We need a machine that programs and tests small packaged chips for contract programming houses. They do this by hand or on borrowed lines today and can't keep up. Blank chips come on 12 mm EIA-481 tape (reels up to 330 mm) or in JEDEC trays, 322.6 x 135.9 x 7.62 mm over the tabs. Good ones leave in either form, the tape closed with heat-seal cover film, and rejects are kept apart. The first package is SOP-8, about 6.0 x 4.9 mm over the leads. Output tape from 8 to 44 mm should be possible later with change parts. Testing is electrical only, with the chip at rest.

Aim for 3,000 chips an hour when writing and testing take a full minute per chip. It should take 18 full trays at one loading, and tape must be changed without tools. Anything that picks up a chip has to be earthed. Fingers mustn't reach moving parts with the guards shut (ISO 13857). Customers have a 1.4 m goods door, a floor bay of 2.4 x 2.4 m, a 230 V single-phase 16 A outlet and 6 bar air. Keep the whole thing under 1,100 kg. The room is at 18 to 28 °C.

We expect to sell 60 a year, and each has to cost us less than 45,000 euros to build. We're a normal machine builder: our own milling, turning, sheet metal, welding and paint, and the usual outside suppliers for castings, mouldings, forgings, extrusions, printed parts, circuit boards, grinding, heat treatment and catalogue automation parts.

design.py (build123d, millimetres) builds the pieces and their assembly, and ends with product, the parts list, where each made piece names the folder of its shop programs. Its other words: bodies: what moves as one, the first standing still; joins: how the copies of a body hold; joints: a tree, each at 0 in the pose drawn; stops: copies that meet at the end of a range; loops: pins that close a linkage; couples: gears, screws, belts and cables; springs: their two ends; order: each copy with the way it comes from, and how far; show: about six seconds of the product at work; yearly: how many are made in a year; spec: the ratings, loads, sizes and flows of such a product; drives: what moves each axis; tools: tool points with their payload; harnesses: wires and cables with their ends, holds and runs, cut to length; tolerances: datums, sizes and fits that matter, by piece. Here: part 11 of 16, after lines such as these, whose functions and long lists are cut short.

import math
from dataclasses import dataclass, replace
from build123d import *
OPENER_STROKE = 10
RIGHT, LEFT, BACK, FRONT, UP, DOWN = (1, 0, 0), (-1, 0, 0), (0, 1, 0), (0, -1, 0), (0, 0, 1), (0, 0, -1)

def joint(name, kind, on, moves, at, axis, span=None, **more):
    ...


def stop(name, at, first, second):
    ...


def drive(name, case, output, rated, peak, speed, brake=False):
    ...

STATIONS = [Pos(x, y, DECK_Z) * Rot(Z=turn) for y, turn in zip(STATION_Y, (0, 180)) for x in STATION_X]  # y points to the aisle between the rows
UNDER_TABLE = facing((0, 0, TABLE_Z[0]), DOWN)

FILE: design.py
for n, station in enumerate(STATIONS, 1):
    joint(f"opener {n}", "slide", "frame", f"opener {n}", station * UNDER_TABLE, UP, (0, OPENER_STROKE))
    for end in (0, OPENER_STROKE):
        stop(f"opener {n}", end, f"Opener piston-{n}", f"Opener cylinder-{n}")
    drive(f"opener {n}", f"Opener cylinder-{n}", f"Opener piston-{n}", 360, 455, 50)  # 482 N at 6 bar, less the return spring
